**Kick-off: six-axis industrial arm for machine-tending cells**

Cell builders need an arm that loads parts into machine tools. They have their own tables, grippers and controllers, and want one arm that fits all of their cells. We plan 300 a year.

What it must do:
- Carry 12 kg, tool included, with the centre of mass up to 100 mm ahead of the tool face.
- Reach 907 mm from the base axis to the wrist centre.
- Turn at 200 deg/s or more at the three joints nearest the base, and at 360 deg/s or more at the three nearest the tool.
- Turn at least 150 degrees each way at the base and in the forearm, 100 at the wrist bend and 300 at the tool face.
- Return to a taught point within 0.05 mm.
- Work two shifts a day, indoors at 5 to 45 °C, in coolant spray. The enclosure target is IP67, to be certified at the wrist at least.
- Stay put when power fails, and let a trapped person be freed. The arm's side of ISO 10218-1 applies.

What it must fit:
- Table: four M12 bolts on a 220 mm square. The base may be 300 mm wide at most.
- Tool face: ISO 9409-1-40-4-M6.
- Supply: 200 V three-phase from the separate controller, 2 kW.
- Tool services: two air lines at 6 bar and eight signal wires, brought to the forearm. No cable may hang outside between base and forearm, where a machine door could catch it.
- Mass: 70 kg at most, since fitters place it with a small hoist.

We machine, assemble and test in-house. Around us are the usual suppliers: moulders, sheet-metal shops, forges, foundries, gear cutters, platers, printing bureaus, and distributors of drives and bearings.

## Design

## What 12 kg at full stretch asks of each joint

Reach splits into 50 mm from the base axis to J2, 435 mm of upper arm, and √(420² + 45²) = 422 mm from elbow to wrist centre: 907 mm. The tool face lies 95 mm further on and the load's centre 100 mm beyond that.

Stretched level, the load alone puts 12 × 9.81 × 1.052 = 124 N m on J2. The arm's own weight adds about 115 N m (estimate). Two shifts a day mean that this must lie within the rated torque, not the peak.

Rated torque is motor × ratio × efficiency (0.73 for cup reducers, 0.55 for hollow ones, 0.97 for a belt), capped by what the reducer or belt bears.

| Joint | Holds, N m | Motor, total ratio | Rated / peak, N m |
|---|---|---|---|
| J1 base | inertia only | 750 W, 98 | 124 / 374 |
| J2 shoulder | 239 | 1000 W, 120 | 278 / 802 |
| J3 elbow | 98 | 600 W, 100 | 135 / 395 |
| J4 forearm | 24 | 200 W, 73 | 25 / 56 |
| J5 wrist | 24 | 150 W, 87 | 27 / 37 |
| J6 tool | load's offset | 100 W, 50 | 9 / 23 |

J4 meets its worst case with the wrist bent square: 12 × 9.81 × 0.195 = 23 N m, plus the wrist. J6 holds the full load up to 9 / (12 × 9.81) = 76 mm off its axis. At J1 the stretched arm and load have about 23 kg m² (estimate), so 374 N m brings them to 267 deg/s in 0.29 s.

## Where the motors and the harness go

| Choice | Taken | Alternative | Why it loses |
|---|---|---|---|
| Reducers | strain wave | planetary | 1 arc minute of play at J1 is 0.26 mm at 907 mm; the band is 0.05 |
| J2 drive | in line, inside the arm's drum | outside the cheek | the drive is 226 mm long and ends 88.5 + 226 = 314.5 mm from the midplane; the covers now end at 172 and 160 |
| J3 motor | 235 mm down the arm, with a belt | in line at the elbow | at least 55 + 64 + 144 = 263 mm from the midplane, against 148 |
| J5 motor | across the forearm, with a belt | in line at the wrist | at least 30 + 27 + 96 = 153 mm, against a forearm 71 mm to each side |
| Harness | through the joints | loops outside | the brief forbids them |
| Upper arm | sand casting | milled from solid | a 617 × 211 × 200 block weighs 70 kg |

J1 and J4 therefore get hollow reducers. J2, J3 and J5 are forks: the reducer drives against one cheek and a ball bearing on a hollow sleeve supports the other side. The harness or the J6 leads pass through that sleeve.

## A shoulder that swallows its own motor

The brake end of the J2 motor measures 103 mm across its corners and runs into the support sleeve beside the harness, so the sleeve's bore is 119 mm. That sets the 130 × 165 bearing; the load doesn't. A printed duct 56 mm wide lies on the motor's flat and carries the harness past it.

At 223 deg/s the reducer's input turns at 223 / 6 × 120 = 4460 rpm. In this size grease allows 4000, so this unit runs in oil, with a filler, a level plug and a drain. The other reducers are greased.

Eight M10 screws on a 68 mm circle carry the peak: 802 / (8 × 0.034) = 2.9 kN each. At a friction of 0.15 that needs 20 kN of clamping, which a class 12.9 M10 gives. Its head then presses the cast seat with 20,000 / 106 = 189 MPa, about the yield of A356-T6, so it needs a hardened washer, which isn't in the model yet.

At its closed waist the upper arm is a box of 167 × 114 mm with 4.5 mm walls, a section modulus of about 110,000 mm³. The J2 peak loads it there to 802,000 / 110,000 = 7 MPa, against a fatigue strength of about 60, so casting sets this wall, not strength. The window and fork above it are still to be worked out.

## Bearings that stay tight in warm aluminium

The outer rings turn under the load, so they are pressed in with retaining compound. A356 grows about 9 × 10⁻⁶ per kelvin more than steel. From 20 to 80 °C the 165 mm seat opens by 0.09 mm, and its interference is 0.10 mm. J3 has 0.07 and J5 0.04. The compound covers the seats' tolerance.

## What each piece is made of

| Pieces | Material | Process, and what it asks |
|---|---|---|
| Base, shoulder, arm, elbow, forearm, wrist, two supports, cast covers | A356 | sand cast, milled, painted; 1.2° draft, 2 mm stock; link walls from 4.5 mm, covers 3.5 |
| J2 and J3 sleeves | 6061-T6 | turned, hard-anodised as a running surface for the seals |
| J5 sleeve; tool flange | 303 stainless; C45 | turned |
| J1 and J4 input pulleys, J2 and J6 adapters, wrist cap, J4 cable tube | 6061-T6 | turned; the pulleys' teeth are hobbed |
| J1 cable tube | acetal | turned; the harness rubs on it |
| J3 and J5 motor plates; J1; J4 | 6061-T6; 5052-H32; S235 | laser cut, then tapped |
| Harness bracket, flat covers, connector plate | 5052-H32 | laser cut; the bracket is bent |
| Harness clamps | DC01 | laser cut, bent |
| J2 cable guide | PA12 | powder printed; a thin duct with a screw tab |
| Tool outlet | 6061-T6 | milled |
| Gaskets | closed-cell foam | laser cut; the three used in pairs are die-cut |
| Service board | FR4 | etched and populated |

At 300 a year, sand patterns suit these large hollow shapes. Ribs inside the base, drum and wrist feed the heavy rings as they freeze. One elbow cover and one forearm cover each serve both sides.

Motors with brakes and encoders, reducers, the other pulleys, belts, bearings, seals, sockets and stop blocks are bought. The J3 reducer seal is made to order.

## Keeping coolant out

Each turning joint has one or two lip seals. Covers seat metal to metal, so the seat and not the fitter sets the squeeze: 1.5 mm foam in a 1 mm gap. Both base sockets are sealed types on O-rings.

## Fourteen lines and five joints to cross

Ten motor cables, a tool cable, two air tubes and an earth lead rise through J1. They fill about a fifth of its 40 mm tube. Seven go on through the 17 mm J4 tube and fill half of it. The J6 motor's two leads lie in a flat spiral under the left forearm cover, which winds and unwinds as J5 turns. Nothing crosses J6.

## Stopping and freeing the arm

Each motor has a brake. J2's holds 3.18 × 120 = 382 N m against 239. A button on the base releases the brakes, but only while the controller's key switch feeds it. In a power cut that feed is dead, so each arm needs a portable 24 V release battery and its charger, to be kept charged beside the cell; neither is in the model yet. The battery's plug is to take the place of the controller's on the power socket: no driver can then move the arm, and bridges in the plug keep the motors shorted. The six brakes draw 2 × (0.45 + 0.3 + 0.25) = 2 A, which a battery of 2 A h gives for at least half an hour. The arm then sinks, at a speed to be tested with 12 kg on the flange, so it must be propped first if the person is under it.

J2 and J3 stop on polyurethane blocks and J1 on a padded pin, which bends in a full-speed crash. The pins of J4 and J5 are for setting up only, and J6 has no hard stop. The controller must keep these joints within range.

## Order of assembly and service

1. Screw the J1 reducer under the shoulder, lower both into the base, and fit pulley, belt and motor from below.
2. Hang the upper arm, with its J2 drive, on the right cheek. Close the fork with the support and slide in the sleeve.
3. Do the same at the elbow.
4. Build wrist and forearm on the bench, then slide them into the elbow housing.
5. Thread and clamp the harness at mid travel, then fit gaskets and covers.

Belts are tensioned with an eccentric key that pushes the motor plate. The harness runs through the J1 and J4 belts. For a new J1 belt the arm must be laid on its side and the socket inserts passed through; for a new J4 belt the forearm's lines are drawn back. This keeps the cables inside; whether the cells can bear such a stop is to be asked of the buyer.

## Check against the brief

| Target | Verdict |
|---|---|
| 12 kg at 100 mm | not shown: J4 is tightest, 24 of 25 N m with the wrist's weight estimated and heat left out; it needs a larger motor or belt ratio |
| Reach 907 mm | met |
| 200 and 360 deg/s | to be tested; the slowest joints are set for 223 and 400, but J5 then needs 5780 rpm from its motor and 6670 at its reducer's input, which the suppliers must confirm |
| Turning angles | met: 170, 170, 120 and 360 degrees |
| Return within 0.05 mm | to be tested |
| Two shifts | J4's torque is open, as above; reducer life is to be worked out from the cycle, and the harness's bends of 3.4 diameters widened to what its maker allows for flexing, usually 7.5 or more; life to be tested |
| 5 to 45 °C | to be tested; motors are usually rated up to 40 °C in open air, so their torque in closed castings must be worked out first |
| IP67 | to be tested, wrist first |
| Holds on power failure, can be freed | holding met, 382 N m against 239 at J2; freeing with the mains off stays open until the release battery is designed in; the speed at which the arm sinks is to be tested |
| ISO 10218-1 | to be assessed with the controller; J4 to J6 stops are the weak point and need its safety-rated limits; J1's pin has one fixed place, and provision for an adjustable stop must be added |
| Base 300 mm wide | met, 267 over the zero mark and the right datum pad |
| Table and tool interfaces | met: four 13.5 mm holes on 220 mm; four M6 on 40, spigot 50, recess 25 |
| 200 V, 2 kW | to be tested; motor ratings add up to 2.8 kW, so the cycle's average decides and must be calculated before release |
| Tool services, no outside cable | met: two air outlets and an eight-pole socket on the forearm, fed from inside |
| Mass 70 kg | to be tested on the scales; the estimates are 55 kg as a budget and 63 kg summed by link |
| 300 a year | not shown; the processes suit it, but our hours per arm must be set against the shop's capacity |

design.py (build123d, millimetres) builds the pieces and their assembly, and ends with product, the parts list, where each made piece names the folder of its shop programs. Its other words: bodies: what moves as one, the first standing still; joins: how the copies of a body hold; joints: a tree, each at 0 in the pose drawn; couples: gears, screws, belts and cables; cables: drawn only; order: each copy with the way it comes from, and how far; show: about six seconds of the product at work; stands: false if it is held, hung or bolted down; mounted: what a wall, door or bench holds; yearly: how many are made in a year; spec: the ratings, loads, sizes and flows of such a product; drives: what moves each axis; tools: tool points with their payload; tolerances: datums, sizes and fits that matter, by piece. Part 1 of 5:

FILE: design.py
"""Six-axis industrial arm, 12 kg payload, 907 mm reach.

The arm points to -x; its left side is -y. Each link is drawn in the frame of its joint. Points in a plane are (x, z) across Y,
(x, y) across Z and (y, z) across X; a level is the third coordinate. A way such as "-Y" is the side that a face looks to.
"""

import functools
import math
from dataclasses import dataclass, replace

from build123d import *


# ---------------------------------------------------------------- axes
SHOULDER_HEIGHT, SHOULDER_AHEAD = 475, 50
UPPER_ARM, ELBOW_OFFSET, FOREARM, WRIST = 435, 45, 420, 95
POSE = {"J1": 0, "J2": 19, "J3": -2, "J4": 9, "J5": 0, "J6": 0}  # from upright with a level forearm; J2 and J3 count backward
RANGE = {"J1": (-170, 170), "J2": (-130, 96), "J3": (-65, 165), "J4": (-170, 170), "J5": (-120, 120), "J6": (-360, 360)}
OVERTRAVEL, BLOCK_TRAVEL = 2, 1  # from the end of a range to a stop pin, and to a stop block, which then gives way
PAYLOAD = 12
O = (0, 0)
J2, J3, J4 = (-SHOULDER_AHEAD, SHOULDER_HEIGHT), (0, UPPER_ARM), (0, ELBOW_OFFSET)  # each in the link before it

# ---------------------------------------------------------------- shop standards
DRAFT, STOCK, OVERRUN = 1.2, 2, 6  # castings: degrees, machining stock, and how far a skin runs into a core print
WALL, THIN_WALL, COVER_WALL = 6, 4.5, 3.5
GASKET, SQUEEZED = 1.5, 1  # closed-cell foam; the covers seat metal to metal, which sets its squeeze at a third
REBATE, STOP_PAD, GASKET_PLAY = 5, {3: 5, 4: 7}, 0.2  # a flat cover's gasket lies in a rebate, a cast cover stands on a pad at each screw
LEAD, SLIP, PRESS = 0.6, 0.03, 0.02  # lead-in chamfer; a pilot's clearance; interference
FLOAT = 0.1  # more clearance in the large pilots, in which a unit is lined up before its screws are tightened
PIN_PLAY, END_GAP = 0.2, 0.5  # round a pin that only clocks a piece; from a shaft's end to the washer that draws its hub home
ZERO_SLOT = 4  # each joint but J6 has a slot in both links, and is at zero when a gauge key of this width lies in both
COVER_SEAT, COVER_POST = 10, 17  # across the seat of an M4 cover screw, and the boss round it
PITCH = {3: 0.5, 4: 0.7, 5: 0.8, 6: 1, 8: 1.25, 10: 1.5, 12: 1.75}
CLEARANCE = {3: 3.4, 4: 4.5, 5: 5.5, 6: 6.6, 8: 9, 10: 11, 12: 13.5}
HEAD = {3: (5.5, 2.5), 4: (7, 3), 5: (8.5, 4), 6: (10, 5), 8: (13, 6), 10: (16, 8), 12: (18, 10)}  # ISO 4762: across, key
SHEET_BUTTON = {3: (5.7, 1.65, 2), 4: (7.6, 2.2, 2.5)}  # ISO 7380: across, high, key
SLOT_WASHER = {4: (9, 0.8), 5: (10, 1), 6: (12, 1.6)}  # ISO 10673 N, 300 HV, captive on the screws that clamp a motor plate's slots: across, thick


def around(centre, d, count, first=0):
    """Points on a bolt circle."""
    turns = [math.radians(first + 360 * k / count) for k in range(count)]
    return [(centre[0] + d / 2 * math.cos(t), centre[1] + d / 2 * math.sin(t)) for t in turns]


def clock(centre, r, angle):
    """A point r from the centre, turned from straight up toward the rear."""
    return centre[0] + r * math.sin(math.radians(angle)), centre[1] + r * math.cos(math.radians(angle))


def grid(us, vs, centre=O):
    return [(centre[0] + u, centre[1] + v) for u in us for v in vs]


def both(v):
    return -v, v


def sign(way):
    return 1 if way[0] == "+" else -1


def opposite(way):
    return ("-" if sign(way) > 0 else "+") + way[1]


def point(axis, at, level):
    u, v = at
    return {"X": Vector(level, u, v), "Y": Vector(u, level, v), "Z": Vector(u, v, level)}[axis]


def toward(way):
    return point(way[1], O, sign(way))


def spot(way, at, level, turn=0):
    """The place of a piece whose z axis looks that way."""
    return Location(Plane(point(way[1], at, level), point(way[1], (1, 0), 0), toward(way))) * Rot(0, 0, turn)


def plane(axis, level):
    return Plane(spot({"X": "+X", "Y": "-Y", "Z": "+Z"}[axis], O, level))


# ---------------------------------------------------------------- sketches and plain bodies
def _rounded(wire, corners):
    face = Face(wire)
    for u, v, *radius in corners:
        if radius:
            face = face.fillet_2d(radius[0], [min(face.vertices(), key=lambda p: math.dist((p.X, p.Y), (u, v)))])
    return face if face.normal_at().Z > 0 else -face


def outline(*corners):
    """A polygon; a third number rounds that corner."""
    return _rounded(Wire.make_polygon([c[:2] for c in corners]), corners)


def pierced(face, *openings):
    return face.cut(*openings).face() if openings else face


def oblong(u0, u1, v0, v1, r=0):
    return outline(*((u, v, r) if r else (u, v) for u, v in ((u0, v0), (u1, v0), (u1, v1), (u0, v1))))


def disc(centre, d):
    return Face(Wire.make_circle(d / 2, Plane(centre)))


def pear(centre, r, *corners):
    """A round end, and from its tangents a polygon through the corners, counter-clockwise."""
    ends = []
    for (u, v, *_), turn in ((corners[0], -1), (corners[-1], 1)):
        ends.append(math.atan2(v - centre[1], u - centre[0]) + turn * math.acos(r / math.dist(centre, (u, v))))
    crown = ends[1] + (ends[0] - ends[1]) % math.tau / 2
    a, b, c = ((centre[0] + r * math.cos(t), centre[1] + r * math.sin(t)) for t in (ends[1], crown, ends[0]))
    lines = Wire.make_polygon([c, *(p[:2] for p in corners), a], close=False).edges()
    return _rounded(Wire([Edge.make_three_point_arc(a, b, c), *lines]), corners)


def band(a, ra, b, rb):
    """Two circles and their outer tangents."""
    line, open_by = math.atan2(b[1] - a[1], b[0] - a[0]), math.acos((ra - rb) / math.dist(a, b))
    on = lambda c, r, t: (c[0] + r * math.cos(line + t), c[1] + r * math.sin(line + t))
    first, second = [on(a, ra, t) for t in (open_by, math.pi, -open_by)], [on(b, rb, t) for t in (-open_by, 0, open_by)]
    return Face(Wire([Edge.make_three_point_arc(*first), Edge.make_line(first[2], second[0]), Edge.make_three_point_arc(*second), Edge.make_line(second[2], first[0])]))


def inset(face, by):
    return _rounded(face.outer_wire().offset_2d(-by), []) if by else face


def prism(axis, face, a, b, draft=0):
    """The sketch drawn from level a to level b; with draft it narrows on the way."""
    solid = Solid.extrude(plane(axis, a) * face, point(axis, O, b - a))
    if draft:
        walls = [f for f in solid.faces() if abs(f.normal_at().dot(point(axis, O, 1))) < 0.5]
        solid = solid.draft(walls, Plane(point(axis, O, a), z_dir=point(axis, O, b - a)), draft)
    return solid


def drawn(face, left, right=None):
    """A side outline drawn both ways from the parting at y = 0, with draft."""
    return prism("Y", face, 0, -left, DRAFT).fuse(prism("Y", face, 0, right or left, DRAFT)).solid()


def rod(axis, at, d, a, b):
    return Solid.make_cylinder(d / 2, abs(b - a), Plane(spot("+" + axis, at, min(a, b))))


def turned(corners, axis="Z", at=O):
    """A body of revolution from (radius, level) corners."""
    return spot("+" + axis, at, 0) * Solid.revolve(Plane.XZ * outline(*corners), 360, Axis.Z)


def oval(corners, length):
    """A (radius, height) section run round two centres on the x axis."""
    half = Plane.YZ * outline(*corners)
    end = Solid.revolve(half, 180, Axis.Z)
    middle = Solid.extrude(half, (length, 0, 0))
    return end.fuse(middle, middle.mirror(Plane.XZ), Pos(length, 0, 0) * Rot(0, 0, 180) * end).solid()


# ---------------------------------------------------------------- machined features
@dataclass
class Skim:
    """A flat face; within: the only region that is cut."""
    note: str
    way: str
    level: float
    within: Face = None

    def solids(self):
        return [prism(self.way[1], self.within or oblong(-700, 700, -700, 700), self.level, self.level + 80 * sign(self.way))]


@dataclass
class Bore:
    """A round seat from its mouth at top to its floor. A fit is H7 and has a lead-in."""
    note: str
    way: str
    at: tuple
    d: float
    top: float
    floor: float
    fit: bool = False

    def solids(self):
        r, depth = self.d / 2, abs(self.top - self.floor)
        mouth = [(r, -LEAD), (r + LEAD, 0), (r + LEAD, 0.01), (0, 0.01)] if self.fit else [(r, OVERRUN), (0, OVERRUN)]
        return [spot(self.way, self.at, self.top) * turned([(0, -depth), (r, -depth), *mouth])]


@dataclass
class Holes:
    """Drilled holes, ending in the drill's point unless they go through; pitch: if given, tapped to that depth at this pitch; reamed: H7."""
    note: str
    way: str
    at: list
    d: float
    top: float
    depth: float
    through: bool = False
    pitch: float = 0
    reamed: bool = False

    @property
    def drill(self):
        return round(self.d - self.pitch + 1e-6, 1) if self.pitch else round(self.d - 0.2, 1) if self.reamed else self.d

    @property
    def drilled(self):
        return self.depth + (1.6 * self.pitch if self.pitch else 1 if self.reamed else 0)

    def solids(self):
        r, core = self.d / 2, self.drill / 2
        end = [(0, -self.depth - 0.5), (r, -self.depth - 0.5)] if self.through else [(0, -self.drilled - 0.6 * core), (core, -self.drilled)]
        if not self.through and core < r:
            end += [(core, -self.depth), (r, -self.depth)]
        hole = turned([*end, (r, 0.01), (0, 0.01)])
        return [spot(self.way, p, self.top) * hole for p in self.at]


@dataclass
class Seats:
    """Counterbores or spot faces from top to floor; opens: for each, the way in which it runs out to the edge."""
    note: str
    way: str
    at: list
    d: float
    top: float
    floor: float
    opens: list = None

    @property
    def ends(self):
        return [(u + self.d * du, v + self.d * dv) for (u, v), (du, dv) in zip(self.at, self.opens)]

    def solids(self):
        if self.opens:
            return [prism(self.way[1], band(p, self.d / 2, q, self.d / 2), self.floor, self.top) for p, q in zip(self.at, self.ends)]
        return [rod(self.way[1], p, self.d, self.floor, self.top) for p in self.at]


@dataclass
class Track:
    """An arc-shaped groove for a stop pin, counter-clockwise from one angle to the other."""
    note: str
    way: str
    at: tuple
    r: float
    width: float
    angles: tuple
    top: float
    floor: float

    def solids(self):
        with BuildSketch() as slot:
            SlotArc(Edge.make_circle(self.r, Plane(self.at), *self.angles), self.width)
        return [prism(self.way[1], slot.face(), self.floor, self.top + sign(self.way))]


@dataclass
class Screws:
    """A pattern of screws whose heads look that way and bear on seat; their thread begins at joint. Thread lock also seals the holes that go through."""
    name: str
    way: str
    at: list
    m: int
    length: int
    seat: float
    joint: float
    standard: str = "ISO4762"
    locked: bool = True
    washer: tuple = (0, 0)  # across and thick, if it is captive on the screw

    @property
    def piece(self):
        return self.name + ", thread lock" * self.locked

    @property
    def thread_depth(self):
        return round(self.length - abs(self.seat - self.joint) + 1.6 * PITCH[self.m], 1)

    def tapped(self, through=0):
        return Holes(f"M{self.m} for the {self.name}s", self.way, self.at, self.m, self.joint, through or self.thread_depth, bool(through), PITCH[self.m])

    def clear(self, from_joint=False):
        way, top = (opposite(self.way), self.joint) if from_joint else (self.way, self.seat)
        return Holes(f"clearance for the {self.name}s", way, self.at, CLEARANCE[self.m], top, abs(self.seat - self.joint) + from_joint * STOCK, True)

    def spot_faces(self, d):
        return Seats(f"spot face for the {self.name}", self.way, self.at, d, self.joint + 3 * sign(self.way), self.joint)

    def seats(self, d, high, opens=None):
        return Seats(f"seats for the {self.name}s", self.way, self.at, d, self.seat + high * sign(self.way), self.seat, opens)

    def places(self, frame):
        return [frame * spot(self.way, p, self.seat) for p in self.at]

    @property
    def copies(self):
        return [f"{self.piece}-{k + 1}" for k in range(len(self.at))]


@dataclass
class Clip:
    """A rubber-lined P-clip under one screw; its loop lies on the side that it is turned to."""
    screws: Screws
    d: int
    turn: float

    @property
    def loop(self):
        """The middle of its loop, from the foot of the screw."""
        return Vector(self.d / 2 + CLIP_BAND + self.screws.m + 1, 0, self.d / 2 + CLIP_BAND)

    @property
    def place(self):
        return spot(self.screws.way, self.screws.at[0], self.screws.joint, self.turn)

    def along(self, by=0):
        """A point on the axis of its loop."""
        return (self.place * Pos(self.loop + Vector(0, by, 0))).position


def zero_slot(way, centre, r, angle, face, deep, reach=1):
    """One link's half of a zero mark, from that radius out through the rim."""
    return Seats("zero slot", way, [clock(centre, r, angle)], ZERO_SLOT, face + sign(way), face - deep * sign(way), [clock(O, reach, angle)])


def tooling(cuts):
    """All that the machines take out of a piece."""
    return [solid for cut in cuts for solid in cut.solids()]


# ---------------------------------------------------------------- bought drive units, in the usual catalogue sizes
SOCKET_HIGH, REAR_SOCKETS, LEADS = 10, (-6, 8), (2.5, 54)  # the mouths of rear sockets; flying leads, to each side and behind the face
SHAFT_STEP = 2  # the shoulder on a shaft that a hub stops against


@dataclass(frozen=True)
class Motor:
    """Its shaft has a shoulder, a key and a tapped end. Its cables leave by sockets on the "side" or the "rear", or as "leads" with plugs."""
    watts: int
    torque: float
    frame: int
    pilot: int
    circle: int
    m: int
    flange: int
    shaft: int
    shaft_length: int
    end_thread: int
    key: int
    stator: int
    brake: int
    encoder: int
    grams: int
    exit: str = "side"

    @property
    def length(self):
        return self.stator + self.brake + self.encoder

    @property
    def shoulder(self):
        return self.frame / 20 + 1

    @property
    def sockets(self):
        """The mouths of the power and the encoder socket, which look along x."""
        half = round(self.frame / 10)
        if self.exit == "rear":
            return [(REAR_SOCKETS[0], y, -self.length - SOCKET_HIGH / 2 - 1) for y in both(REAR_SOCKETS[1])]
        if self.exit == "leads":
            return [(self.frame / 2 + 1.5, y, -LEADS[1]) for y in both(LEADS[0])]
        return [(self.frame / 2 + SOCKET_HIGH, 0, z) for z in (half - self.stator, -self.stator - self.brake - half)]

    def holes(self, centre=O):
        return around(centre, self.circle, 4, 45)


MOTOR_1000 = Motor(1000, 3.18, 80, 70, 90, 6, 8, 19, 35, 6, 6, 84, 36, 30, 3600, "rear")
MOTOR_750 = Motor(750, 2.39, 80, 70, 90, 6, 8, 19, 35, 6, 6, 72, 36, 30, 3000)
MOTOR_600 = Motor(600, 1.91, 60, 50, 70, 5, 7, 14, 30, 5, 5, 86, 32, 26, 2150)
MOTOR_200 = Motor(200, 0.64, 60, 50, 70, 5, 7, 11, 30, 4, 4, 44, 32, 26, 1250, "rear")
MOTOR_150 = Motor(150, 0.48, 40, 30, 46, 4, 5, 8, 21, 3, 3, 52, 22, 22, 680)
MOTOR_100 = Motor(100, 0.32, 40, 30, 46, 4, 5, 8, 21, 3, 3, 44, 20, 20, 550, "leads")


@dataclass(frozen=True)
class CupGear:
    """A cup-type strain wave unit. Lengths count from the output face; bolts are (circle, count, thread)."""
    size: int
    ratio: int
    output: int
    proud: int
    hub: int
    nose: int
    flange: int
    flange_from: int
    flange_to: int
    teeth: tuple
    spigot: int
    length: int
    output_bolts: tuple
    case_bolts: tuple
    shaft: int
    key: int
    grams: int
    shaft_to: float = 0  # the end of its input shaft, if it has one; else the wave generator takes the motor's
    bearings: tuple = ()  # of the input shaft: one in the output hub, one in the case
    eye: int = 0  # the way through the output hub to the screw in the motor's shaft
    pins: tuple = (0, 0)  # a pin hole in the flange, and the radius of one in the output face
    oil_holes: int = 0

    @property
    def pin_at(self):
        return -self.case_bolts[0] / 2, 0


@dataclass(frozen=True)
class HatGear:
    """A hollow hat-type strain wave unit. Lengths count from the face of the large, turning ring."""
    size: int
    ratio: int
    ring: int
    ring_to: int
    spline: int
    spline_to: int
    boss: int
    boss_to: int
    shaft: int
    hollow: int
    shaft_to: int
    ring_bolts: tuple
    spline_bolts: tuple
    shaft_bolts: tuple
    grams: int


J1_GEAR = HatGear(40, 80, 170, 28, 140, 48, 94, 54, 60, 46, 70, (158, 12, 6), (122, 12, 6), (53, 6, 4), 5200)
J2_GEAR = CupGear(40, 120, 100, 4, 17, 127, 160, 41, 57, (41, 57), 106, 64, (68, 8, 10), (144, 10, 8), 19, 6, 4700, eye=32, pins=(6, 0), oil_holes=6)  # in oil, as its input runs at 4460 rpm and grease allows 4000
J3_GEAR = CupGear(32, 80, 80, 4, 19, 113, 138, 39, 53, (42, 56), 90, 64, (55, 8, 10), (125, 12, 6), 14, 5, 3150, shaft_to=78.5, bearings=((12, 21, 5), (17, 30, 7)))
J4_GEAR = HatGear(20, 50, 90, 20, 70, 38, 46, 42, 31, 21, 57, (83, 12, 3), (61, 12, 3), (26, 6, 3), 950)
J5_GEAR = CupGear(17, 100, 38, 3, 8, 63, 79, 17, 23, (15, 21), 46, 27, (27, 8, 4), (71, 8, 3), 8, 3, 540, shaft_to=33, bearings=((5, 10, 4), (10, 19, 5)))  # short cup
J6_GEAR = CupGear(14, 50, 31, 3, 10, 56, 70, 27, 34, (27, 34), 38, 37, (17, 6, 4), (64, 8, 3), 8, 3, 520, eye=11, pins=(3, 12))


def bolts(centre, pattern):
    circle, count, _ = pattern
    return around(centre, circle, count, 180 / count)


HTD = {5: (0.57, 1.56, 2.16, 0.5, 1.7), 3: (0.38, 0.91, 1.28, 0.3, 1.2)}  # by pitch: pitch line over the tips; a groove's radius, depth and tip radius; belt back
FLANK = 7  # degrees that each side of an HTD groove opens
PULLEY_FLANGE, PULLEY_PILOT, BELT_PLAY = 1, 2, 1


@dataclass(frozen=True)
class Belt:
    pitch: int
    length: int
    width: int
    driver: int
    driven: int

    def tip(self, teeth):
        return round(teeth * self.pitch / math.pi - 2 * HTD[self.pitch][0], 2)

    @property
    def face(self):
        """The length of the input pulley's teeth. The motor pulley's two flanges guide the belt."""
        return self.width + 2 * BELT_PLAY

    @property
    def centres(self):
        free = self.length - (self.driver + self.driven) * self.pitch / 2
        step = (self.driven - self.driver) * self.pitch / math.pi
        return round((free + math.sqrt(free**2 - 2 * step**2)) / 4, 1)


J1_BELT, J3_BELT, J4_BELT, J5_BELT = Belt(5, 360, 15, 36, 44), Belt(5, 650, 15, 32, 40), Belt(3, 270, 9, 30, 44), Belt(3, 357, 6, 30, 26)

# Bearings and lip seals: bore, outside, width
J2_BEARING, J3_BEARING, J5_BEARING = (130, 165, 18), (80, 100, 10), (45, 58, 7)
J2_GRIP, J3_GRIP, J5_GRIP = 0.1, 0.07, 0.04  # the outer rings turn under the load: pressed with retaining compound, and still tight in the castings at 80 C
SEAL_GRIP, JOURNAL_FIT = 0.2, 0.02  # interference of a seal's rubber case; the inner rings stand still under the load, and slide on their sleeves
J1_SEAL, J2_SEAL, J2_GEAR_SEAL, J3_SEAL, J3_GEAR_SEAL = (170, 190, 10), (130, 165, 10), (127, 146, 6), (80, 100, 10), (113, 128, 8)  # the last is made to order
J4_SEAL, J5_SEAL, J5_GEAR_SEAL, J6_SEAL = (90, 100, 6), (45, 58, 5), (63, 75, 6), (50, 58, 4)
BUFFER, BUFFER_WEB, LUG = (28, 22, 13), 5, 14  # a stop block along the lug's way, across it and high; what its screw clamps; a stop lug's width
BUFFER_SPIGOT, BUFFER_SEAT = (18, 4), 37  # the spigot takes the blow, not the screw
SLEEVE_STEP = 2  # a support sleeve's pilot over its journal
HARD_COAT = 0.03  # hard anodising, on which the J2 and J3 seals run; half of it grows outward, so a diameter gains this much
DOWEL, J4_PIN, J5_PIN, TRACK_DEEP, TRACK_PLAY = (6, 16), (4, 16), (5, 16), 4.5, 0.5
J2_PIN, J6_PIN, TOOL_DOWEL = (J2_GEAR.pins[0], 28), (J6_GEAR.pins[0], 20), (J6_GEAR.pins[0], 8)  # they clock adapters, reducers, cap and flange
CLIP_BAND, CLIP_TAB, CLIP_WIDE = 1, 2, {3: 8, 4: 12}
TENSION, CAM_KEY = 2.5, (3, 8)  # each way that a motor slides; pin and cam of the eccentric key that pushes it
CLAMP_INSIDE, CLAMP_HIGH, CLAMP_HOLES, CLAMP_EAR, CLAMP_WIDE, CLAMP_SHEET = 31, 19, 52, 7, 14, 1
EYE, EYE_BARREL = 1, (7.5, 11)  # an earth lead's ring terminal: thickness; its barrel's offset and height

# ---------------------------------------------------------------- base
FOOT, FOOT_THICK, FOOT_CORNER, FOOT_RELIEF, FOOT_PAD = 128, 20, 20, 5, 88
FOOT_BOLTS = grid(both(110), both(110))
DATUM_FACE, DATUM_HALF, DATUM_Z, DATUM_HOLES = 133, 50, 12, 41
BASE_TOP, BASE_LOW, BASE_HIGH = 245, 119, 130.5
BOX_REAR, BOX_SIDE, BOX_TOP, BOX_EDGE = 178, 70, 233, 14
BOX_OPENING = (-46, 46, 26, 204)
WINDOW = (120, 160, 68, 132)
SIDE_PLATE, SIDE_PAD, SIDE_SHEET = (106, 174, 54, 146), -71, 3
REAR_PLATE, REAR_SHEET = (-63, 63, 12, 216), 5
BOTTOM_SHEET, BOTTOM_OPENING, BOTTOM_LAP, MOTOR_BAY = 2, 112, 14, (126, 48)
BUTTON, BUTTON_THREAD, BUTTON_HEAD = (159, 36), 16, 22
STOP_POST, STOP_CAP, PEDESTAL, MARK = (146, 0), (22, 30), (163, 16), 14
STOP_PIN, STOP_SUNK = (16, 55), 30  # left soft, so that a crash at full speed bends it
TURRET_LOW, TURRET_PILOT = 247, 4
J1_OUT = TURRET_LOW + TURRET_PILOT
DECK = J1_OUT - J1_GEAR.spline_to
DECK_UNDER, DECK_RIM, WELL = DECK - 12, DECK + 5, 88
FEED_RIB, WRIST_RIB = 22, 15  # widths of the ribs inside base, drum and wrist, through which the heavy rings are fed as they freeze
J1_PULLEY_END = J1_OUT - J1_GEAR.shaft_to
J1_MOTOR_AT, J1_PLATE_TOP, J1_PLATE = (J1_BELT.centres, 0), 158, 8
J1_MOTOR_FACE, J1_PULLEY_FROM = J1_PLATE_TOP - J1_PLATE, J1_PULLEY_END + PULLEY_PILOT
J1_LINE, J1_KEY_AT = J1_PULLEY_FROM - J1_BELT.face / 2, (48, 60)  # the middle of the belt; the pivot of the tension key
J1_TUBE = (44, 40, 58, 3, 100)  # outside, bore, flange, its thickness, length
SIGNAL_AT, POWER_AT = grid(both(24), [105])
POWER_FLANGE, POWER_CUT, POWER_PROUD = (43, 93, 5), (35, 65), 27  # Han 10 B bulkhead housing, the IP67 version
SIGNAL_FLANGE, SIGNAL_CUT, SIGNAL_PROUD = (37, 37, 3), 30, 16  # MIL-DTL-26482 shell size 20, environment-sealed
CORD, CORD_GROOVE, CORD_OFF = 1.5, (2.1, 1.15), 1.75  # the O-ring under each socket; its groove, wide and deep; its middle from the cut-out
AIR_IN, EARTH, EARTH_WASHER = grid(both(30), [42]), (57, 45), (11, 3)  # the earth point lies outside the gasket
AIR_THREAD, TOOL_THREAD = 10, 12  # both of pitch 1
AIR_TUBE, FITTING_THREAD, NIPPLE_THREAD, BUTTON_DEEP, SOCKET_DEEP = 4, 7, 6, 24, 22
BRACKET_SHEET, BRACKET_BEND, BRACKET_REACH, BRACKET_DROP, BASE_CLAMP_AT = 5, 7.5, 86, 34, (0, 127)
BOARD, BOARD_AT, BOARD_HOLES, STANDOFF = (88, 46, 1.6), (0, 177), grid(both(39), both(18)), 8
STUD = 5  # a standoff's male thread
BATTERY = ((WINDOW[0] + WINDOW[1]) / 2, (WINDOW[2] + WINDOW[3]) / 2)
BOARD_CORNER, BOARD_HOLE, PLUG_HIGH = 3, 3.2, 8
BOARD_PLUGS = {"brakes": (19, 16), "button": (-2, 16), "encoders": (-16, 16), "cells": (-29, 16)}
CELL, CELLS_APART, CRADLE = (14.5, 50.5), 19, (36, 56, 3)  # size AA
REAR_OUT, BOARD_X = BOX_REAR + REAR_SHEET, BOX_REAR - STANDOFF

J1_RING = Screws("J1 output screw", "-Z", bolts(O, J1_GEAR.ring_bolts), 6, 40, J1_OUT - J1_GEAR.ring_to, J1_OUT)
J1_CASE = Screws("J1 case screw", "-Z", bolts(O, J1_GEAR.spline_bolts), 6, 25, DECK_UNDER, DECK)
J1_HUB = Screws("J1 pulley screw", "-Z", bolts(O, J1_GEAR.shaft_bolts), 4, 25, J1_PULLEY_FROM - J1_BELT.face, J1_PULLEY_END)
J1_MOTOR = Screws("J1 motor screw", "-Z", MOTOR_750.holes(J1_MOTOR_AT), 6, 16, J1_MOTOR_FACE - MOTOR_750.flange, J1_MOTOR_FACE)
J1_SLIDE = Screws("J1 plate screw", "-Z", grid([34], both(68)) + grid([62], both(52)), 6, 20, J1_MOTOR_FACE, J1_PLATE_TOP, washer=SLOT_WASHER[6])
BOTTOM = Screws("Bottom cover screw", "-Z", [clock(O, 121.5, 270 + a) for a in range(-126, 127, 42)] + grid([135.5], both(40)), 4, 8, FOOT_RELIEF - BOTTOM_SHEET, FOOT_RELIEF, "ISO7380")
REAR = Screws("Rear plate screw", "+X", grid(both(57), range(22, 207, 46)), 4, 10, REAR_OUT, BOX_REAR)
SIDE = Screws("Side plate screw", "-Y", grid(both(26), both(40), BATTERY), 4, 10, SIDE_PAD - SIDE_SHEET, SIDE_PAD, "ISO7380", locked=False)
POWER_SCREWS = Screws("Power socket screw", "+X", grid(both(16), both(41.5), POWER_AT), 4, 10, REAR_OUT + POWER_FLANGE[2], REAR_OUT)
SIGNAL_SCREWS = Screws("Signal socket screw", "+X", grid(both(14.7), both(14.7), SIGNAL_AT), 3, 8, REAR_OUT + SIGNAL_FLANGE[2], REAR_OUT)
EARTH_SCREW = Screws("Earth screw", "+X", [EARTH], 5, 16, REAR_OUT + EARTH_WASHER[1], BOX_REAR, locked=False)
BASE_EARTH = Screws("Base earth screw", "-Z", [(4, 78)], 4, 8, J1_MOTOR_FACE - EYE, J1_MOTOR_FACE, locked=False)
BRACKET_SCREWS = Screws("Harness bracket screw", "-Z", [(-24, -75), (4, -78)], 5, 12, J1_MOTOR_FACE - BRACKET_SHEET, J1_MOTOR_FACE)
BASE_CLAMP = Screws("Base clamp screw", "+Y", grid(both(CLAMP_HOLES / 2), [0], BASE_CLAMP_AT), 4, 6, CLAMP_SHEET - CLAMP_HIGH / 2, -CLAMP_HIGH / 2)
BOARD_SCREWS = Screws("Board screw", "-X", [(BOARD_AT[0] + u, BOARD_AT[1] + v) for u, v in BOARD_HOLES], 3, 6, BOARD_X - BOARD[2], BOARD_X, locked=False)

# ---------------------------------------------------------------- shoulder
VASE = [(241, 0, 131), (280, 0, 132), (320, -7, 140), (370, -22, 155), (420, -39, 167), (475, -50, 172), (530, -50, 163), (580, -50, 137)]  # z, centre, radius
CHEEK_R, CHEEK_FRONT, CHEEK_REAR = 98, (-103, 318), (96, 325)
CHEEK_WAIST = (75, 380, 300)  # the rear edge is drawn in where the upper arm's skirt comes down on it
CHEEK_IN, CHEEK_OUT, CHEEK_WEB, LEDGE = 90, 110, 100, 279
HUMP_TOP, HUMP_HALF, HUMP_FOOT = 344, 84, (131, 264)
CREASE, RIGHT_FLAT = 9, 160
LUG_TIP, LUG_TOP = 150, 270
J2_OUT, J2_CUP, J2_CUP_WALL = 121, 74, 12
J2_BUFFER_R, J2_BUFFER_ANGLE, J2_ZERO = 111, -154, 45
J2_BUFFER_AT = clock(J2, J2_BUFFER_R, J2_BUFFER_ANGLE)
CHEEK_PLUGS, FRONT_PLUG_Z, PLUG = (-119, -4), 303, (8, 11, 17)  # angles on the right cheek; thread, across flats, high
OIL_Y, OIL_WAY = CHEEK_WEB + 1, 5  # the lower plug's way opens 32 under the axis, which is the J2 reducer's oil level
SHOULDER_WINDOW = (-36, 36, 301, 335)
SHOULDER_DOWELS = grid(both(64), [290])
J2_SLEEVE = (119, 156, 6)  # bore, flange, its thickness
RIM_ANGLES = (-101, -12, 75)
SHOULDER_COVER_AT = [clock(J2, 90, a) for a in RIM_ANGLES] + [(-105, 362), (64, 388), (-42, 288), (42, 288)]
SHOULDER_COVER_OPENS = [clock(O, 1, a) for a in (*RIM_ANGLES, -104, 72, 180, 180)]

LEFT_SHOULDER = Screws("Left shoulder cover screw", "-Y", SHOULDER_COVER_AT, 4, 16, -CHEEK_OUT - 9, -CHEEK_OUT)
RIGHT_SHOULDER = Screws("Right shoulder cover screw", "+Y", SHOULDER_COVER_AT, 4, 16, CHEEK_OUT + 9, CHEEK_OUT)
SUPPORT_FOOT = Screws("Shoulder support corner screw", "-Y", grid(both(85.5), [0], (-1.5, 291)), 8, 20, -CHEEK_IN - 6, -CHEEK_IN)  # centred on the cheek, which leans forward
SUPPORT_WEB = Screws("Shoulder support screw", "-Y", [(-62, 324), (52, 324)], 8, 25, -CHEEK_WEB, -CHEEK_IN)
J2_OUTPUT = Screws("J2 output screw", "+Y", bolts(J2, J2_GEAR.output_bolts), 10, 25, J2_OUT + J2_CUP_WALL, J2_OUT)
J2_SLEEVE_SCREWS = Screws("J2 sleeve screw", "-Y", around(J2, 144, 6), 5, 16, -CHEEK_WEB - J2_SLEEVE[2], -CHEEK_WEB)
J2_STOP = Screws("J2 buffer screw", "-Y", [J2_BUFFER_AT], 8, 20, CHEEK_IN + 1 - BUFFER_WEB, CHEEK_IN + 1 + BUFFER_SPIGOT[1])
J2_DRAIN = Screws("J2 drain screw", "+Y", [clock(J2, J2_GEAR.nose / 2 - 1, 180)], 6, 6, J2_OUT + 4, J2_OUT + 4)
SHOULDER_CLAMP_AT = (-8, 366)
SHOULDER_CLAMP = Screws("Shoulder clamp screw", "-Y", grid(both(CLAMP_HOLES / 2), [0], SHOULDER_CLAMP_AT), 4, 6, -CHEEK_WEB - CLAMP_SHEET, -CHEEK_WEB)
SHOULDER_EARTH = Screws("Shoulder earth screw", "-Y", [(-68, 360)], 4, 6, -CHEEK_WEB - EYE, -CHEEK_WEB, locked=False)

# ---------------------------------------------------------------- upper arm
DRUM_R, DRUM_HALF, DRUM_BLEND = 97, 88.5, 12
BEAM_FRONT, BEAM_REAR, BEAM_HALF, BEAM_EDGE = -58, 109, 57, 8
SKIRT_AT, SKIRT_R, SKIRT_BLEND = (25, 209), 86, 30
FORK_FLOOR, FORK_IN, FORK_OUT, FORK_WEB, FORK_R = 255, 74, 112, 84, 85
SCOOP_R, SCOOP_X, SCOOP_TILT, SCOOP_LONG = 80, -41, 16, 70  # the hollow in the front edge of the fork's floor, in which the forearm rolls with the elbow folded
SUPPORT_FACE, SUPPORT_FROM, SUPPORT_FLANGE = -40, 104, 9
OVAL_AT, OVAL_R, OVAL_FLAT, OVAL_SHOULDER, OVAL_HIGH, OVAL_SCREWS = (25, 207), 81, 46, 18, 36, 74
OVAL_PAST = 1  # from J3 to the centre of the cover's upper end, which leaves the gasket a land outside the reducer
OVAL_LENGTH, OVAL_TURN = math.dist(OVAL_AT, J3) + OVAL_PAST, math.degrees(math.atan2(J3[1] - OVAL_AT[1], J3[0] - OVAL_AT[0]))
OVAL_HOLES = [(-OVAL_SCREWS, 0), (OVAL_LENGTH + OVAL_SCREWS, 0), *grid((78, 180), both(OVAL_SCREWS))]
OVAL_BOSSES, OVAL_SEAT, OVAL_POST = grid([-50], both(19)), 11, 7
J2_FLANGE_BACK, J2_ADAPTER, J2_ADAPTER_BOSS = J2_OUT - J2_GEAR.flange_to, 12, (108, 7)
J2_SEAT = J2_FLANGE_BACK - J2_ADAPTER
J2_MOTOR_FACE = J2_SEAT - J2_ADAPTER_BOSS[1]
J2_BEARING_FLOOR = -DRUM_HALF + J2_SEAL[2] + J2_BEARING[2]
J3_OUT, J3_PLATE = 55, 6
J3_SEAT = J3_OUT + J3_GEAR.flange_from
J3_BUFFER_R, J3_BUFFER_ANGLE, J3_ZERO = 95, -185, 60
J3_BUFFER_AT = clock(J3, J3_BUFFER_R, J3_BUFFER_ANGLE)
EAR_AT, EAR_R, EAR_HIGH, EAR_CLEAR = (-18, UPPER_ARM - 106), 15, 1.2, 2  # the raised pad beside the J3 stop
J3_SLEEVE = (71, 104, 5)  # bore, flange, its thickness
ARM_WINDOW = (-14, 64, 146, 238)
J2_MOTOR_END = J2_MOTOR_FACE - MOTOR_1000.length
GUIDE_R, GUIDE_HALF, GUIDE_WALL, GUIDE_END = J2_SLEEVE[0] / 2 - 1.5, 28, 1.8, -36  # the duct that carries the harness through the J2 sleeve
GUIDE_TAB, GUIDE_TAB_TO = 4, 21
ARM_DOWELS = [(-46, 138), (97, 138)]  # beside the lower screws, so that one chill serves both bosses
DRUM_PLUG = (-137, 55)  # angle, y


def on_oval(along, across=0):
    """A point of the oval cover, in the upper arm."""
    t = math.radians(OVAL_TURN)
    return OVAL_AT[0] + along * math.cos(t) - across * math.sin(t), OVAL_AT[1] + along * math.sin(t) + across * math.cos(t)


J3_MOTOR_AT = on_oval(OVAL_LENGTH - OVAL_PAST - J3_BELT.centres)
J3_PULLEY_FROM, J3_LINE, J3_SHAFT_END = J3_OUT + J3_GEAR.length + END_GAP, FORK_OUT + 21, J3_OUT + J3_GEAR.shaft_to
J3_KEY_AT, J2_SHAFT_END = (J3_MOTOR_AT[0] + 47, J3_MOTOR_AT[1]), J2_MOTOR_FACE + MOTOR_1000.shaft_length
LEFT_ELBOW = Screws("Left elbow cover screw", "-Y", [on_oval(*p) for p in OVAL_HOLES], 4, 20, -FORK_OUT - OVAL_SEAT, -FORK_OUT)
RIGHT_ELBOW = Screws("Right elbow cover screw", "+Y", LEFT_ELBOW.at, 4, 20, -LEFT_ELBOW.seat, FORK_OUT)
ARM_FOOT = Screws("Elbow support screw", "-Y", [(-40, 118), (93, 118), (-30, 228), (78, 228)], 8, 25, SUPPORT_FACE - SUPPORT_FLANGE, SUPPORT_FACE)
J2_CASE = Screws("J2 case screw", "+Y", bolts(O, J2_GEAR.case_bolts), 8, 40, J2_OUT - J2_GEAR.flange_from, J2_SEAT)
J2_MOTOR = Screws("J2 motor screw", "-Y", MOTOR_1000.holes(), 6, 16, J2_MOTOR_FACE - MOTOR_1000.flange, J2_MOTOR_FACE)
J3_CASE = Screws("J3 case screw", "+Y", bolts(J3, J3_GEAR.case_bolts), 6, 25, J3_OUT + J3_GEAR.flange_to, J3_SEAT)
J3_MOTOR = Screws("J3 motor screw", "-Y", MOTOR_600.holes(J3_MOTOR_AT), 5, 14, FORK_OUT - MOTOR_600.flange, FORK_OUT)
J3_SLIDE = Screws("J3 plate screw", "+Y", grid(both(47), both(20), J3_MOTOR_AT), 5, 16, FORK_OUT + J3_PLATE, FORK_OUT, washer=SLOT_WASHER[5])
J3_SLEEVE_SCREWS = Screws("J3 sleeve screw", "-Y", around(J3, 93, 6), 4, 12, -FORK_WEB - J3_SLEEVE[2], -FORK_WEB)
J3_STOP = Screws("J3 buffer screw", "-Y", [J3_BUFFER_AT], 8, 20, FORK_IN + 1 - BUFFER_WEB, FORK_IN + 1 + BUFFER_SPIGOT[1])
J2_END = Screws("J2 shaft screw", "+Y", [O], MOTOR_1000.end_thread, 16, J2_SHAFT_END + END_GAP, J2_SHAFT_END, washer=(26, 2))
J3_END = Screws("J3 shaft screw", "+Y", [J3], 5, 12, J3_SHAFT_END + END_GAP, J3_SHAFT_END, washer=(20, 1.5))
GUIDE_SCREWS = Screws("Cable guide screw", "-Y", grid(both(14), [28]), 4, 10, J2_MOTOR_END - GUIDE_TAB, J2_MOTOR_END)
J2_CLIP = Clip(Screws("J2 clip screw", "-Y", [(26, -11.5)], 4, 8, J2_MOTOR_END - CLIP_TAB, J2_MOTOR_END), 11, 90)
ELBOW_CLAMP_AT = (12, 320)
ELBOW_CLAMP = Screws("Elbow clamp screw", "-Y", grid(both(CLAMP_HOLES / 2), [0], ELBOW_CLAMP_AT), 4, 6, -FORK_WEB - CLAMP_SHEET, -FORK_WEB)

# ---------------------------------------------------------------- elbow housing
TUBE_R, TUBE_FRONT, TUBE_REAR = 60, -148, 88
LOBE = [(-140, 70, -81), (-100, 80, -86), (-60, 87, -90), (-20, 90, -93), (20, 90, -93), (60, 90, -93), (100, 90, -93)]  # x, width, bottom
LOBE_EDGE, LOBE_BLEND = 15, 8
HUB_R, HUB_FACE, HUB_WALL, LUG_R = 77, 72, 10, 104
REAR_COVER_HIGH, REAR_COVER_EDGE = 21, 13
FOREARM_REAR, FOREARM_PILOT = FOREARM + TUBE_FRONT - 1, 3
J4_OUT = FOREARM_REAR - FOREARM_PILOT - FOREARM
J4_DECK = J4_OUT + J4_GEAR.spline_to
J4_DECK_BACK, J4_PULLEY_END = J4_DECK + 8, J4_OUT + J4_GEAR.shaft_to
J4_MOTOR_AT, J4_PLATE_FRONT, J4_PLATE = (0, ELBOW_OFFSET - J4_BELT.centres), -79, 5
J4_MOTOR_FACE, J4_PULLEY_FROM = J4_PLATE_FRONT + J4_PLATE, J4_PULLEY_END - PULLEY_PILOT
J4_LINE, J4_KEY_AT = J4_PULLEY_FROM + J4_BELT.face / 2, (0, 2)
J4_TUBE = (19, 17, 28 + PRESS, 6, 82)  # outside, bore, flange, its thickness, length
J4_TUBE_FROM = FOREARM_REAR - FOREARM_PILOT - J4_TUBE[3] - 0.2
J4_TRACK, J4_PIN_END = 55, FOREARM + TUBE_FRONT + TRACK_DEEP - TRACK_PLAY - J4_PIN[1]
J3_BEARING_FLOOR = -HUB_FACE + J3_SEAL[2] + J3_BEARING[2]

J3_OUTPUT = Screws("J3 output screw", "-Y", bolts(O, J3_GEAR.output_bolts), 10, 25, J3_OUT - HUB_WALL, J3_OUT)
J4_CASE = Screws("J4 case screw", "+X", bolts(J4, J4_GEAR.spline_bolts), 3, 16, J4_DECK_BACK, J4_DECK)
J4_HUB = Screws("J4 pulley screw", "+X", bolts(J4, J4_GEAR.shaft_bolts), 3, 16, J4_PULLEY_FROM + J4_BELT.face, J4_PULLEY_END)
J4_MOTOR = Screws("J4 motor screw", "+X", MOTOR_200.holes(J4_MOTOR_AT), 5, 12, J4_MOTOR_FACE + MOTOR_200.flange, J4_MOTOR_FACE)
J4_SLIDE = Screws("J4 plate screw", "+X", grid(both(27), [4]), 5, 16, J4_MOTOR_FACE, J4_PLATE_FRONT, washer=SLOT_WASHER[5])
ELBOW_REAR = Screws("Rear cover screw", "+X", [(0, 98), (-53, 40), (53, 40), (-24, -77), (24, -77)], 4, 16, TUBE_REAR + 8, TUBE_REAR)
ELBOW_CLIP = Clip(Screws("Elbow clip screw", "+X", [clock(J4, 45, -50)], 4, 10, 46 + CLIP_TAB, 46), 24, -40)

# ---------------------------------------------------------------- forearm, from the wrist centre
NOSE_R, NOSE_HALF, NOSE_FULL = 54, 75, 3.4
FOREARM_ROWS = [(25, 75, 54.5, 3.4), (55, 75, 55.5, 3.4), (85, 75, 56.5, 3.3), (115, 75, 58, 3.2), (145, 75, 59, 3.1), (175, 75, 60, 3), (205, 75, 61, 2.8), (232, 73, 61, 2.4), (256, 68, 60.5, 2.1), (278, 58, 60, 2)]  # x, half width, half height, fullness
FOREARM_FLAT, FOREARM_SEAM, COVER_END, COVER_GAP = 71, 53, 261, 1.5
SLOT_HALF, SLOT_END, CHEEK_TRAY = 41, 92, 49
OUTLET_PAD, OUTLET_Z, OUTLET, OUTLET_AT, AIR_OUT = (136, 220, 20), 61, (42, 34, 9), (161, 0), grid([203], both(9))
OUTLET_WAY, OUTLET_EDGE = 16, 1
FOREARM_BOSSES = grid([110], both(28))
J5_OUT, J5_PLATE_SEAT, J5_PLATE, J5_MOTOR_AT = 30, 45, 5, (J5_BELT.centres, 0)
J5_SEAT = J5_OUT + J5_GEAR.flange_from
J5_PULLEY_FROM, J5_SHAFT_END = J5_OUT + J5_GEAR.length + END_GAP, J5_OUT + J5_GEAR.shaft_to
J5_LINE, J5_KEY_AT = J5_PULLEY_FROM + J5_BELT.face / 2, (J5_MOTOR_AT[0], 31)
LEAD_PLUG, LEAD_PLUG_TAB, LEAD_PLUGS_AT = (28, 10, 9), 9, (86, 19)  # the J6 motor's two plugs, under the left cover
TOOL_PLUG = (9, 8)  # under the tool socket
J5_SLEEVE, J5_TRACK = (39, 78, 4), 34  # bore, flange, its thickness
FOREARM_COVER_AT = [(-44.5, 0), *grid([0], both(44.5)), *grid([68], both(45.5)), *grid([142], both(47)), *grid([250], both(30))]
FOREARM_COVER_OPENS = [(-1, 0), *[(0, math.copysign(1, v)) for _, v in FOREARM_COVER_AT[1:]]]

LEFT_FOREARM = Screws("Left forearm cover screw", "-Y", FOREARM_COVER_AT, 3, 10, -FOREARM_SEAM - 4.3, -FOREARM_SEAM)
RIGHT_FOREARM = Screws("Right forearm cover screw", "+Y", FOREARM_COVER_AT, 3, 10, -LEFT_FOREARM.seat, FOREARM_SEAM)
J4_RING = Screws("J4 output screw", "+X", bolts(O, J4_GEAR.ring_bolts), 3, 25, FOREARM + J4_OUT + J4_GEAR.ring_to, FOREARM + J4_OUT)
J5_CASE = Screws("J5 case screw", "+Y", bolts(O, J5_GEAR.case_bolts), 3, 12, J5_OUT + J5_GEAR.flange_to, J5_SEAT)
J5_MOTOR = Screws("J5 motor screw", "-Y", MOTOR_150.holes(J5_MOTOR_AT), 4, 10, J5_PLATE_SEAT - MOTOR_150.flange, J5_PLATE_SEAT)
J5_SLIDE = Screws("J5 plate screw", "+Y", grid(both(12), both(31), J5_MOTOR_AT), 4, 12, J5_PLATE_SEAT + J5_PLATE, J5_PLATE_SEAT, washer=SLOT_WASHER[4])
J5_SLEEVE_SCREWS = Screws("J5 sleeve screw", "-Y", around(O, 68, 4, 45), 3, 10, -J5_SEAT - J5_SLEEVE[2], -J5_SEAT)
OUTLET_SCREWS = Screws("Tool outlet screw", "+Z", grid(both(16), both(12), OUTLET_AT), 3, 12, OUTLET_Z + 6, OUTLET_Z)
J5_END = Screws("J5 shaft screw", "+Y", [O], 3, 6, J5_SHAFT_END + END_GAP, J5_SHAFT_END, "ISO7380", washer=(12, 0.8))
PLUG_SCREWS = Screws("Lead plug screw", "-Y", grid([0], both(LEAD_PLUG[1] / 2 + 0.5 + LEAD_PLUG_TAB), LEAD_PLUGS_AT), 3, 8, -FOREARM_SEAM - CLIP_TAB, -FOREARM_SEAM)
FOREARM_CLIP = Clip(Screws("Forearm clip screw", "-Y", [(228, -14)], 4, 8, 9 - CLIP_TAB, 9), 16, 90)
COIL_CLIP = Clip(Screws("Coil clip screw", "-Y", [(50, LEAD_PLUGS_AT[1] - 9)], 3, 8, -FOREARM_SEAM - CLIP_TAB, -FOREARM_SEAM), 8, 90)

# ---------------------------------------------------------------- wrist
BARREL_R, BARREL_HALF, BARREL_WALL, WRIST_ROOM = 46.5, 39, 6, 22
SNOUT_R, SNOUT_FRONT, SNOUT_GROOVE = 39, -76, -62
NUB = (9, 9, 3)  # on the snout's edge, above and below: long, wide, high
TAIL_R, TAIL_END = 26, 51  # over the end of the J6 motor, between the cheeks
THROAT, LEAD_GROOVE = MOTOR_100.frame / 2 + 3.5, (6, 28)  # half the cored way for the J6 motor; half width and reach of the groove for its leads
# Tool flange ISO 9409-1-40-4-M6: spigot 50 h8, recess 25 H7, four M6 on 40, pin hole 6 H7
TOOL_FLANGE, TOOL_RECESS, TOOL_CIRCLE, TOOL_PIN, TOOL_THICK = 50, (25, 6), 40, 6, 14
J6_OUT, J6_ADAPTER, CAP_FRONT, TOOL_PILOT = -WRIST + TOOL_THICK, 6, -88, 2
J6_SEAT, CAP_LENGTH = J6_OUT + J6_GEAR.flange_to + J6_ADAPTER, J6_OUT + J6_GEAR.flange_from - CAP_FRONT
J6_SHAFT_END, J6_PIN_END = J6_SEAT - MOTOR_100.shaft_length, J6_SEAT + 4
J5_BEARING_FLOOR = -BARREL_HALF + J5_SEAL[2] + J5_BEARING[2]

J5_OUTPUT = Screws("J5 output screw", "-Y", bolts(O, J5_GEAR.output_bolts), 4, 10, J5_OUT - 4.5, J5_OUT)
J6_CASE = Screws("J6 case screw", "-X", bolts(O, J6_GEAR.case_bolts), 3, 55, CAP_FRONT, J6_SEAT)
J6_MOTOR = Screws("J6 motor screw", "+X", MOTOR_100.holes(), 4, 10, J6_SEAT + MOTOR_100.flange, J6_SEAT)
J6_OUTPUT = Screws("J6 output screw", "-X", bolts(O, J6_GEAR.output_bolts), 4, 10, J6_OUT - 4, J6_OUT)
J6_END = Screws("J6 shaft screw", "-X", [O], MOTOR_100.end_thread, 8, J6_SHAFT_END - END_GAP, J6_SHAFT_END, washer=(10.5, 1))
LEAD_POST_AT, LEAD_POST = (0, -5), 35  # a standoff on the J6 motor carries the leads' clip out through the J5 sleeve

LEAD_POST_END = -MOTOR_100.frame / 2 - LEAD_POST
WRIST_CLIP = Clip(Screws("Wrist clip screw", "-Y", [LEAD_POST_AT], 3, 6, LEAD_POST_END - CLIP_TAB, LEAD_POST_END), COIL_CLIP.d, -90)


# ================================================================ castings
# Each has a skin, which runs past its machined faces, a room that a core leaves inside it, and its cuts.
def bottom_opening():
    reach, half = MOTOR_BAY
    return pear(O, BOTTOM_OPENING, (reach, -half, 8), (reach, half, 8))


def key_pivot(way, at, level):
    return Holes("pivot of the belt's tension key", way, [at], CAM_KEY[0] + 0.1, level, 5)


def buffer_seat(screws):
    face = screws.joint - BUFFER_SPIGOT[1]
    return [Seats("seat of the stop block", screws.way, screws.at, BUFFER_SEAT, face - 4, face), Seats("spigot of the stop block", screws.way, screws.at, BUFFER_SPIGOT[0], face, screws.joint + 0.3)]


def rebate(way, level, opening):
    """The step round an opening that a flat cover's gasket lies in."""
    return Skim("rebate for the gasket", way, level - SQUEEZED * sign(way), inset(opening, -REBATE))


def gasket_face(way, level, at, m):
    """A cast cover's rim, cut back for the gasket but for a pad at each screw."""
    between = pierced(oblong(-700, 700, -700, 700), *(disc(p, STOP_PAD[m]) for p in at))
    return [Skim("stop pads", way, level), Skim("gasket face", way, level - SQUEEZED * sign(way), between)]


@functools.cache
def base_skin():
    crown = FOOT * math.tan(math.radians(DRAFT))
    half = [(FOOT + crown / 2, 0), (FOOT - crown / 2, FOOT, FOOT_CORNER), (DATUM_HALF + 2, FOOT), (DATUM_HALF, DATUM_FACE + STOCK)]
    half += [(-u, *rest) for u, *rest in half[:0:-1]]
    with BuildPart() as box:
        add(drawn(oblong(BOX_SIDE, BOX_REAR + OVERRUN, -OVERRUN, BOX_TOP), BOX_SIDE))
        fillet([e for e in box.edges().filter_by(Axis.X) if abs(e.center().Y) > 1 and e.center().Z > FOOT_THICK], BOX_EDGE)
    with BuildPart() as skin:
        add(prism("Z", outline(*half, *((-u, -v, *r) for u, v, *r in half)), -OVERRUN, 2 * FOOT_THICK))
        add(drawn(oblong(-2 * FOOT, 2 * FOOT, -2 * OVERRUN, FOOT_THICK + crown), DATUM_FACE + OVERRUN), mode=Mode.INTERSECT)
        add(turned([(0, 10), (BASE_LOW + 7, 10), (BASE_LOW + 7, FOOT_THICK - 2), (BASE_LOW, FOOT_THICK + 2, 6), (BASE_HIGH, BASE_TOP), (BASE_HIGH, BASE_TOP + OVERRUN), (0, BASE_TOP + OVERRUN)]))
        add(box.part)
        add(drawn(oblong(BASE_LOW, PEDESTAL[0], BOX_TOP - 9, BASE_TOP + STOCK), PEDESTAL[1]))  # pedestal of the J1 stop
        add(prism("Y", oblong(*SIDE_PLATE, 6), -BOX_SIDE + 3, SIDE_PAD - STOCK, 3))
        add(turned([(0, 3 - BOX_SIDE), (BUTTON_HEAD / 2 + 2, 3 - BOX_SIDE), (BUTTON_HEAD / 2 + 1, SIDE_PAD - STOCK), (0, SIDE_PAD - STOCK)], "Y", BUTTON))
        add(zero_mark(BASE_TOP - 2))
    return skin.part


def zero_mark(z):
    """The pad at the J1 seam that the zero slot is cut in."""
    return turned([(0, 4 - BASE_HIGH), (MARK / 2, 4 - BASE_HIGH), (MARK / 2 - 1, -3 - BASE_HIGH), (0, -3 - BASE_HIGH)], "Y", (0, z))


@functools.cache
def base_room():
    lid, neck, eye = BASE_TOP - 8, J1_SEAL[1] / 2 + WALL, J1_GEAR.boss / 2 - STOCK
    with BuildPart() as room:
        add(turned([(0, -10), (BOTTOM_OPENING, -10), (BOTTOM_OPENING, FOOT_THICK), (BASE_LOW - THIN_WALL + 0.5, 2 * FOOT_THICK - 6), (BASE_HIGH - THIN_WALL - 0.5, lid, 5), (neck + 1, lid, 4), (neck, lid - 8), (WELL + WALL, lid - 15), (WELL + WALL, DECK - 2, 6),
                    (WELL - 16, DECK_UNDER - STOCK, 4), (eye, DECK_UNDER - STOCK), (eye, DECK_RIM + STOCK), (WELL, DECK_RIM + STOCK, 4), (WELL, BASE_TOP + 10), (0, BASE_TOP + 10)]))
        add(prism("X", oblong(6 - BOX_SIDE, BOX_SIDE - 6, 12, BOX_TOP - 8, 9), WELL + 12, BOX_REAR - 11))
        add(prism("X", oblong(6 - BOX_SIDE, BOX_SIDE - 6, 16, DECK_UNDER - 4, 9), BOX_SIDE, WELL + 13))
        add(prism("X", oblong(*BOX_OPENING, 8), BOX_REAR - 13, BOX_REAR + 10))
        add(prism("Z", bottom_opening(), -10, FOOT_THICK - 1))
        add(prism("Y", oblong(*WINDOW, 6), 10 - BOX_SIDE, -BOX_SIDE - 16, 2))
        for posts, r in ((J1_SLIDE, 7), (BRACKET_SCREWS, 5.5), (BASE_EARTH, 5.5)):
            add([turned([(0, posts.joint - STOCK), (r, posts.joint - STOCK), (r + 2, DECK), (0, DECK)], "Z", p) for p in posts.at], mode=Mode.SUBTRACT)
        add([prism("Y", band((x, z), 6.5, (BOX_REAR - 8, z), 6.5), -BOX_SIDE, 12 - BOX_SIDE) for x, z in SIDE.at if x < BATTERY[0]], mode=Mode.SUBTRACT)  # bars for the side plate's screws, fed from the rear frame
        add([rod("Z", p, 12, 0, 18) for p in BOTTOM.at[-2:]], mode=Mode.SUBTRACT)
        add(rod("Z", STOP_POST, 2 * PEDESTAL[1], BASE_TOP - STOP_SUNK - THIN_WALL, BOX_TOP), mode=Mode.SUBTRACT)
        add(rod("Z", J1_KEY_AT, 16, J1_PLATE_TOP - STOCK, DECK), mode=Mode.SUBTRACT)
        rib = outline((WELL - 18, DECK_UNDER - STOCK), (BASE_HIGH, DECK_UNDER - STOCK), (BASE_HIGH, BASE_TOP), (WELL + 1, BASE_TOP), (WELL + 1, DECK), (WELL - 18, DECK))
        add(prism("X", rib, *both(FEED_RIB / 2)), mode=Mode.SUBTRACT)
        add(prism("X", band(EARTH, 7, (BOX_SIDE, EARTH[1]), 7), BOX_REAR - 17, BOX_REAR), mode=Mode.SUBTRACT)
    return room.part
